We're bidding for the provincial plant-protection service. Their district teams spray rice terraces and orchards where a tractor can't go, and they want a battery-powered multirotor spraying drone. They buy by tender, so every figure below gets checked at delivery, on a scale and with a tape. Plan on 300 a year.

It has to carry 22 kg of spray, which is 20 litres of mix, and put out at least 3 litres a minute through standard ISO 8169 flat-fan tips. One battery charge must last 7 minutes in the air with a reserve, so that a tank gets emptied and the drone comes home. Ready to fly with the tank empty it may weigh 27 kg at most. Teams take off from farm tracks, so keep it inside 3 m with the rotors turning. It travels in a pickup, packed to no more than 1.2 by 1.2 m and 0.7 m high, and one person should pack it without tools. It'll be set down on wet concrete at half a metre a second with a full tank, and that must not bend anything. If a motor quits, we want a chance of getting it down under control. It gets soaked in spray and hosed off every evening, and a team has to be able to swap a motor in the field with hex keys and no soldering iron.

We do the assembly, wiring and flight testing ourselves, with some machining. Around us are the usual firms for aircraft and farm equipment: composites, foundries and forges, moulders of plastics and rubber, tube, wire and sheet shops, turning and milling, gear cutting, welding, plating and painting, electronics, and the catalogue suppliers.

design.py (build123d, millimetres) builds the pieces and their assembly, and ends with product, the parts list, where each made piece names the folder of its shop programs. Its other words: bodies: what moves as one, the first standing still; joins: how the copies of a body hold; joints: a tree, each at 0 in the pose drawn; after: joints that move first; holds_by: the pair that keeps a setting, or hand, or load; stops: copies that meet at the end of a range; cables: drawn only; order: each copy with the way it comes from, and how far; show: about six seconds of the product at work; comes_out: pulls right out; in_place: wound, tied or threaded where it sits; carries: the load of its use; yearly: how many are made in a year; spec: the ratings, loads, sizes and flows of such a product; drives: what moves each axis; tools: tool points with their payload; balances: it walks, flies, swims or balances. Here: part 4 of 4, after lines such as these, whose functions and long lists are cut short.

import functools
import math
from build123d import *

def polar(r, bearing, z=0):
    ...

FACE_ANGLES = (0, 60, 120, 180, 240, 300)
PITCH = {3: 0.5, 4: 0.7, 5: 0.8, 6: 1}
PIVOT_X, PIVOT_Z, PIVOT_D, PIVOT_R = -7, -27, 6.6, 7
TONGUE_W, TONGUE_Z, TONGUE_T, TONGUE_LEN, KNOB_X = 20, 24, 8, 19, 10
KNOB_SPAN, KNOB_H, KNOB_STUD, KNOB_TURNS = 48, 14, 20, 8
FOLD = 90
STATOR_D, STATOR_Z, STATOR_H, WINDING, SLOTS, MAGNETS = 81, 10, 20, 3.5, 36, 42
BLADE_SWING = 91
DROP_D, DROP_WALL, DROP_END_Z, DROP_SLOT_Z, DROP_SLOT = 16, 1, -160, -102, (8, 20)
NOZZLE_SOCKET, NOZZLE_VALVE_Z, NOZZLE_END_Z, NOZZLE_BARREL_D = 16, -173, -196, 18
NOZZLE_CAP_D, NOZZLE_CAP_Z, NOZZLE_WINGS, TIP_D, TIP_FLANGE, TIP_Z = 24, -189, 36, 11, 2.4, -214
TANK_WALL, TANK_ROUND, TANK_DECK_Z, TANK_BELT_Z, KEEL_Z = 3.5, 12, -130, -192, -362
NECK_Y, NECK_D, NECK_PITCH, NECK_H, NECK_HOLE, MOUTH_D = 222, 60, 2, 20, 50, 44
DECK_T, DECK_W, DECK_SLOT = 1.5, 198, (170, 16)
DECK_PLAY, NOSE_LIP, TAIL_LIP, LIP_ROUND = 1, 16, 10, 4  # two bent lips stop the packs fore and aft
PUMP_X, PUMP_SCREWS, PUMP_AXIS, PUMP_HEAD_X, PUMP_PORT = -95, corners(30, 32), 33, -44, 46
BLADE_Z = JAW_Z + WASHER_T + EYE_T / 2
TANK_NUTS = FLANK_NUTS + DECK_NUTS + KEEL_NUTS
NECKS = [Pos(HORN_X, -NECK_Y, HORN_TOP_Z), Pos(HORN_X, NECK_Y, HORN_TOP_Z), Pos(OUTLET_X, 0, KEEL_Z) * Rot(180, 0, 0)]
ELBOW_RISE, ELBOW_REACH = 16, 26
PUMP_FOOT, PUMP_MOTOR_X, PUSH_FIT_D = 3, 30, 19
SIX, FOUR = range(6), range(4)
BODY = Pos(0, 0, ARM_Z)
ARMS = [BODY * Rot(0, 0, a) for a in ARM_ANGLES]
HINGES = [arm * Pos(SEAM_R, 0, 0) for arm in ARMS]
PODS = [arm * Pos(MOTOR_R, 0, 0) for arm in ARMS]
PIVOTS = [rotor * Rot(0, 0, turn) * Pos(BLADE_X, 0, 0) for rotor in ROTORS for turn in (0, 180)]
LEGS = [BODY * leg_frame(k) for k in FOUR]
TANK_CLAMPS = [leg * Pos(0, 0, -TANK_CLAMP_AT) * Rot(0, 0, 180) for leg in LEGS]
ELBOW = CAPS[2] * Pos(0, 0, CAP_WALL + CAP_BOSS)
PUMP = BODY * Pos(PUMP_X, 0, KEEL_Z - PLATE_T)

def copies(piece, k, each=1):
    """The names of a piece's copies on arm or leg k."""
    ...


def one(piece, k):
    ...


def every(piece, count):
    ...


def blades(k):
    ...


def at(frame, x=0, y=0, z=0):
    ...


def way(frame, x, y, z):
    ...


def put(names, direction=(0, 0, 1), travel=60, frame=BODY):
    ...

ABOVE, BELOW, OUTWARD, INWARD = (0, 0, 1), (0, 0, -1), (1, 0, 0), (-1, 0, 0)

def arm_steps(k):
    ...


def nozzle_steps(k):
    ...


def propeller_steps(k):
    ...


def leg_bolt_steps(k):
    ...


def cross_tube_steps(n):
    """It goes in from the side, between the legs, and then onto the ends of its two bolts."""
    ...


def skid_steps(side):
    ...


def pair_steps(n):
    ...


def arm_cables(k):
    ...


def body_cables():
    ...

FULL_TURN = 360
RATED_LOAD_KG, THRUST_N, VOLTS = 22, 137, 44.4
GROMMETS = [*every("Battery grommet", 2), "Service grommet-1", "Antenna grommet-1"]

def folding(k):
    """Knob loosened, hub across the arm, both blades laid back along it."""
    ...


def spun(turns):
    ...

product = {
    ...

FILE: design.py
    "joints": [
        *[joint for k in SIX for joint in (
            {"name": f"fold {k + 1}", "type": "hinge", "on": "frame", "moves": f"arm {k + 1}", "at": at(HINGES[k], PIVOT_X, 0, PIVOT_Z), "axis": way(ARMS[k], 0, 1, 0),
             "range": [0, FOLD], "after": folding(k), "holds_by": [one("Lock knob", k), one("Hinge fork", k)]},
            {"name": f"lock {k + 1}", "type": "screw", "on": f"arm {k + 1}", "moves": f"knob {k + 1}", "at": at(HINGES[k], KNOB_X, 0, TONGUE_Z), "axis": ABOVE, "pitch": PITCH[6],
             "range": [0, (KNOB_STUD - TONGUE_T + 1) * FULL_TURN], "comes_out": True},
            {"name": f"rotor {k + 1}", "type": "hinge", "on": f"arm {k + 1}", "moves": f"rotor {k + 1}", "at": at(PODS[k], z=STATOR_Z), "axis": ABOVE},
            *[{"name": f"blade {n + 1}", "type": "hinge", "on": f"rotor {k + 1}", "moves": f"blade {n + 1}", "at": at(PIVOTS[n], z=BLADE_Z), "axis": ABOVE,
               "range": [-BLADE_SWING, BLADE_SWING], "holds_by": [one("Blade washer", 2 * n + 1), name]} for n, name in enumerate(blades(k), 2 * k)])],
        {"name": "pump", "type": "hinge", "on": "frame", "moves": "pump rotor", "at": at(PUMP, PUMP_MOTOR_X, 0, -PUMP_AXIS), "axis": OUTWARD},
    ],
    "stops": [{"joint": f"fold {k + 1}", "at": angle, "between": [one("Hinge lug", k), one("Hinge fork", k)]} for k in SIX for angle in (0, FOLD)],
    "drives": [
        *[{"joint": f"rotor {k + 1}", "by": [one("Stator", k), one("Magnet ring", k)], "rated": 2.85, "peak": 5.2, "speed": 3840 * 6} for k in SIX],  # 30 A and 55 A at 0.095 N m/A; hover with a full tank takes 2.8 N m
        {"joint": "pump", "by": ["Pump-1", "Pump rotor-1"], "rated": 0.15, "peak": 0.3, "speed": 3000 * 6},
    ],
    "tools": [{"on": "Tank-1", "at": at(BODY, z=(TANK_DECK_Z + KEEL_Z) / 2), "payload_kg": RATED_LOAD_KG}],  # 20 litres of spray at 1.1 kg a litre
    "balances": True,
    "carries": [{"on": ["Tank-1"], "newtons": round(9.81 * RATED_LOAD_KG)}],
    # Main rail: two 6-cell packs in series, 44.4 V (50.4 V when full), 125 A in hover with a full tank and 330 A for ten seconds at full thrust. Each pack has its 200 A fuse,
    #   a plug on plus, a socket on minus and a balance plug for the charger. Leads of 16 mm2 go by the anti-spark plug, which is mated last, to the coated power board.
    #   Each of its six XT60 sockets feeds one 80 A speed controller (55 A peak) by two 12 AWG leads; three more go from its phase plug to the stator, and a twin lead at 5 V to the arm light.
    #   A fused socket feeds the pump and its own driver (1.3 A; its lead also carries the speed signal), another the power module. The surge clamp begins at 57 V.
    # 5 V rail: power module, 3 A, to the flight controller, which feeds the radio receiver, satellite receiver, current sensor and flow meter by their own leads.
    #   The module's lead also brings it the rail's voltage. From that and the current it counts the charge, calls for the landing, and corrects the compass.
    # Signals: one loom from the flight controller to the power board, and from there one lead to each speed controller; two coaxial leads to the antennas.
    # There are no brakes, encoders or wired stop button: the pilot disarms by radio, and the plug cuts all drives.
    #   On the ground the flight controller is set to stop the motors by itself when the radio link is lost.
    # Liquid: strainer, elbow, flow meter, pump and distributor in 12 mm hose; 8 mm under each arm; 6 mm down each drop tube. Six tips spray 3.6 L/min at 3 bar.
    # The hoses stand among the cables, and the small plugs at the ends of the leads are not drawn
    "cables": [*[cable for k in SIX for cable in arm_cables(k)], *body_cables()],
    "order": [
        {"put": ["Bottom plate-1"]}, put(every("Board standoff", 4), BELOW, 15), put(every("Belly standoff", 2) + every("Distributor nut", 2), ABOVE, 30),
        put(GROMMETS, ABOVE, 10), put("Distributor-1", BELOW, 30), put(every("Distributor screw", 2), BELOW, 25),
        put(every("Leg socket", 4), BELOW, 30), put(every("Socket screw", 16), ABOVE, 15), put(every("Bar post", 2), BELOW, 30), put(every("Bar post screw", 2), ABOVE, 15),
        {"group": "board", "steps": [{"put": ["Power board-1"]}, put(every("Arm socket", 6), ABOVE, 20)]}, put("@board"), put(every("Board screw", 4), ABOVE, 15),
        put(every("Canopy post", 6), ABOVE, 10), put(every("Root saddle", 12), ABOVE, 30), put(every("Saddle screw", 24), BELOW, 15), put(every("Arm dowel", 6), ABOVE, 30),
        *[step for k in SIX for step in (*arm_steps(k), put(f"@arm {k + 1}"))],
        put(every("Root clamp", 12), ABOVE, 30), put(every("Clamp bolt", 24), ABOVE, 40), put(every("Arm plug", 6), ABOVE, 20),
        {"group": "top deck", "steps": [{"put": ["Top plate-1"]}, put(every("Tray standoff", 4), BELOW, 20)]}, put("@top deck"),
        put(every("Top screw", 24), ABOVE, 15), put(every("Post screw", 6), ABOVE, 15), put("Controller tray-1", ABOVE, 20), put(every("Tray screw", 4), ABOVE, 15),
        put(["Flight controller-1", "Radio receiver-1", "Power module-1", "Satellite receiver-1"], ABOVE, 30), put("Belly shell-1", BELOW),
        {"group": "antennas", "steps": [{"put": ["Antenna bar-1"]}, put(every("Antenna", 2), ABOVE, 15), put(every("Antenna nut", 2), BELOW, 15),
                                        put(["Power socket-1", "Current sensor-1"], BELOW, 20), put(every("Tab screw", 3), ABOVE, 15)]},
        put("@antennas", BELOW, 150), put(every("Belly screw", 2) + every("Bar screw", 2), BELOW, 15),
        *[step for k in FOUR for step in (put(one("Leg", k), BELOW, 50, LEGS[k]), *leg_bolt_steps(k), put(one("Tank clamp", k), BELOW, 360, LEGS[k]),
                                         put(one("Pinch screw", k), OUTWARD, 25, TANK_CLAMPS[k]))],
        {"group": "outlet", "steps": [{"put": ["Outlet cap-1"]}, put("Strainer-1", ABOVE, 30), put("Cap gasket-3"), put("Outlet elbow-1", BELOW, 20)]},
        {"group": "pump plate", "steps": [{"put": ["Pump plate-1"]}, put("Flow meter-1", BELOW, 20), put(every("Meter screw", 2), ABOVE, 15)]},
        {"group": "tank", "steps": [
            {"put": ["Tank-1"]}, *[put(one("Tank insert", n), ABOVE, 15, place) for n, place in enumerate(TANK_NUTS)],
            put(every("Tank neck", 2), ABOVE, 15), put("Tank neck-3", BELOW, 15), put("Battery plate-1", ABOVE, 20), put(every("Deck screw", 4), ABOVE, 20),
            put(every("Battery pad", 4), ABOVE, 10),
            put("@outlet", BELOW), put("@pump plate", BELOW, 30), put(["Pump-1", "Pump rotor-1"], BELOW, 30), put(every("Pump screw", 4), BELOW, 70)]},
        put("@tank", BELOW, 420),
        *[put(copies("Tank screw", k, 2), (0, 1, 0), 50, LEGS[k]) for k in FOUR],
        *skid_steps(0), *skid_steps(1), *cross_tube_steps(0), *cross_tube_steps(1),
        *[step for k in SIX for step in nozzle_steps(k)],
        {"put": [*every("Hose tie", 12), "Lead tie-1", "Battery lead tie-1"], "in_place": "tied"}, put(every("Hose reducer", 6), BELOW, 40),
        put("Canopy-1", ABOVE, 120), *[put(one("Canopy screw", n), polar(1, a), 15) for n, a in enumerate(FACE_ANGLES)],
        put(every("Cap gasket", 2), ABOVE, 10), put(every("Filler cap", 2), ABOVE, 25), put(every("Vent valve", 2), ABOVE, 15),
        *[{"put": [name], "path": [[0, 0, TAIL_LIP - DECK_T], [300, 0, 0]]} for name in every("Battery", 2)], {"put": ["Battery strap-1"], "in_place": "tied"},
        put(every("Balance plug", 2), OUTWARD, 80), *[step for n in (1, 2, 0) for step in pair_steps(n)], put("Power plug-1", OUTWARD, 20),
        *[step for k in SIX for step in propeller_steps(k)],
    ],
    "show": [
        {"move": {name: value for k in SIX for name, value in folding(k).items()}, "seconds": 1},
        {"move": {f"fold {k + 1}": FOLD for k in SIX}, "seconds": 1},
        {"move": {f"fold {k + 1}": 0 for k in SIX}, "seconds": 1},
        {"move": {name: 0 for k in SIX for name in folding(k)}, "seconds": 1},
        {"move": spun(6), "seconds": 3, "steady": True},
    ],
    "spec": {
        "grams": 23000,
        "volts": VOLTS, "watts": 5500,
        "loads": [{"on": "Motor bell-1", "newtons": THRUST_N, "way": ABOVE}, {"in": "Tank-1", "bar": 0.06}],  # the tank is vented: its head of liquid at 2 g
        "flows": [{"of": "water", "bar": 0.06, "in": at(BODY * NECKS[0], z=NECK_H / 2), "out": at(ELBOW, 0, -ELBOW_REACH / 2, ELBOW_RISE), "bore": 8},
                  {"of": "water", "bar": 3, "in": at(PODS[0], z=DROP_END_Z + NOZZLE_SOCKET - 5), "out": at(PODS[0], z=TIP_Z + 5), "bore": 2}],
    },
}
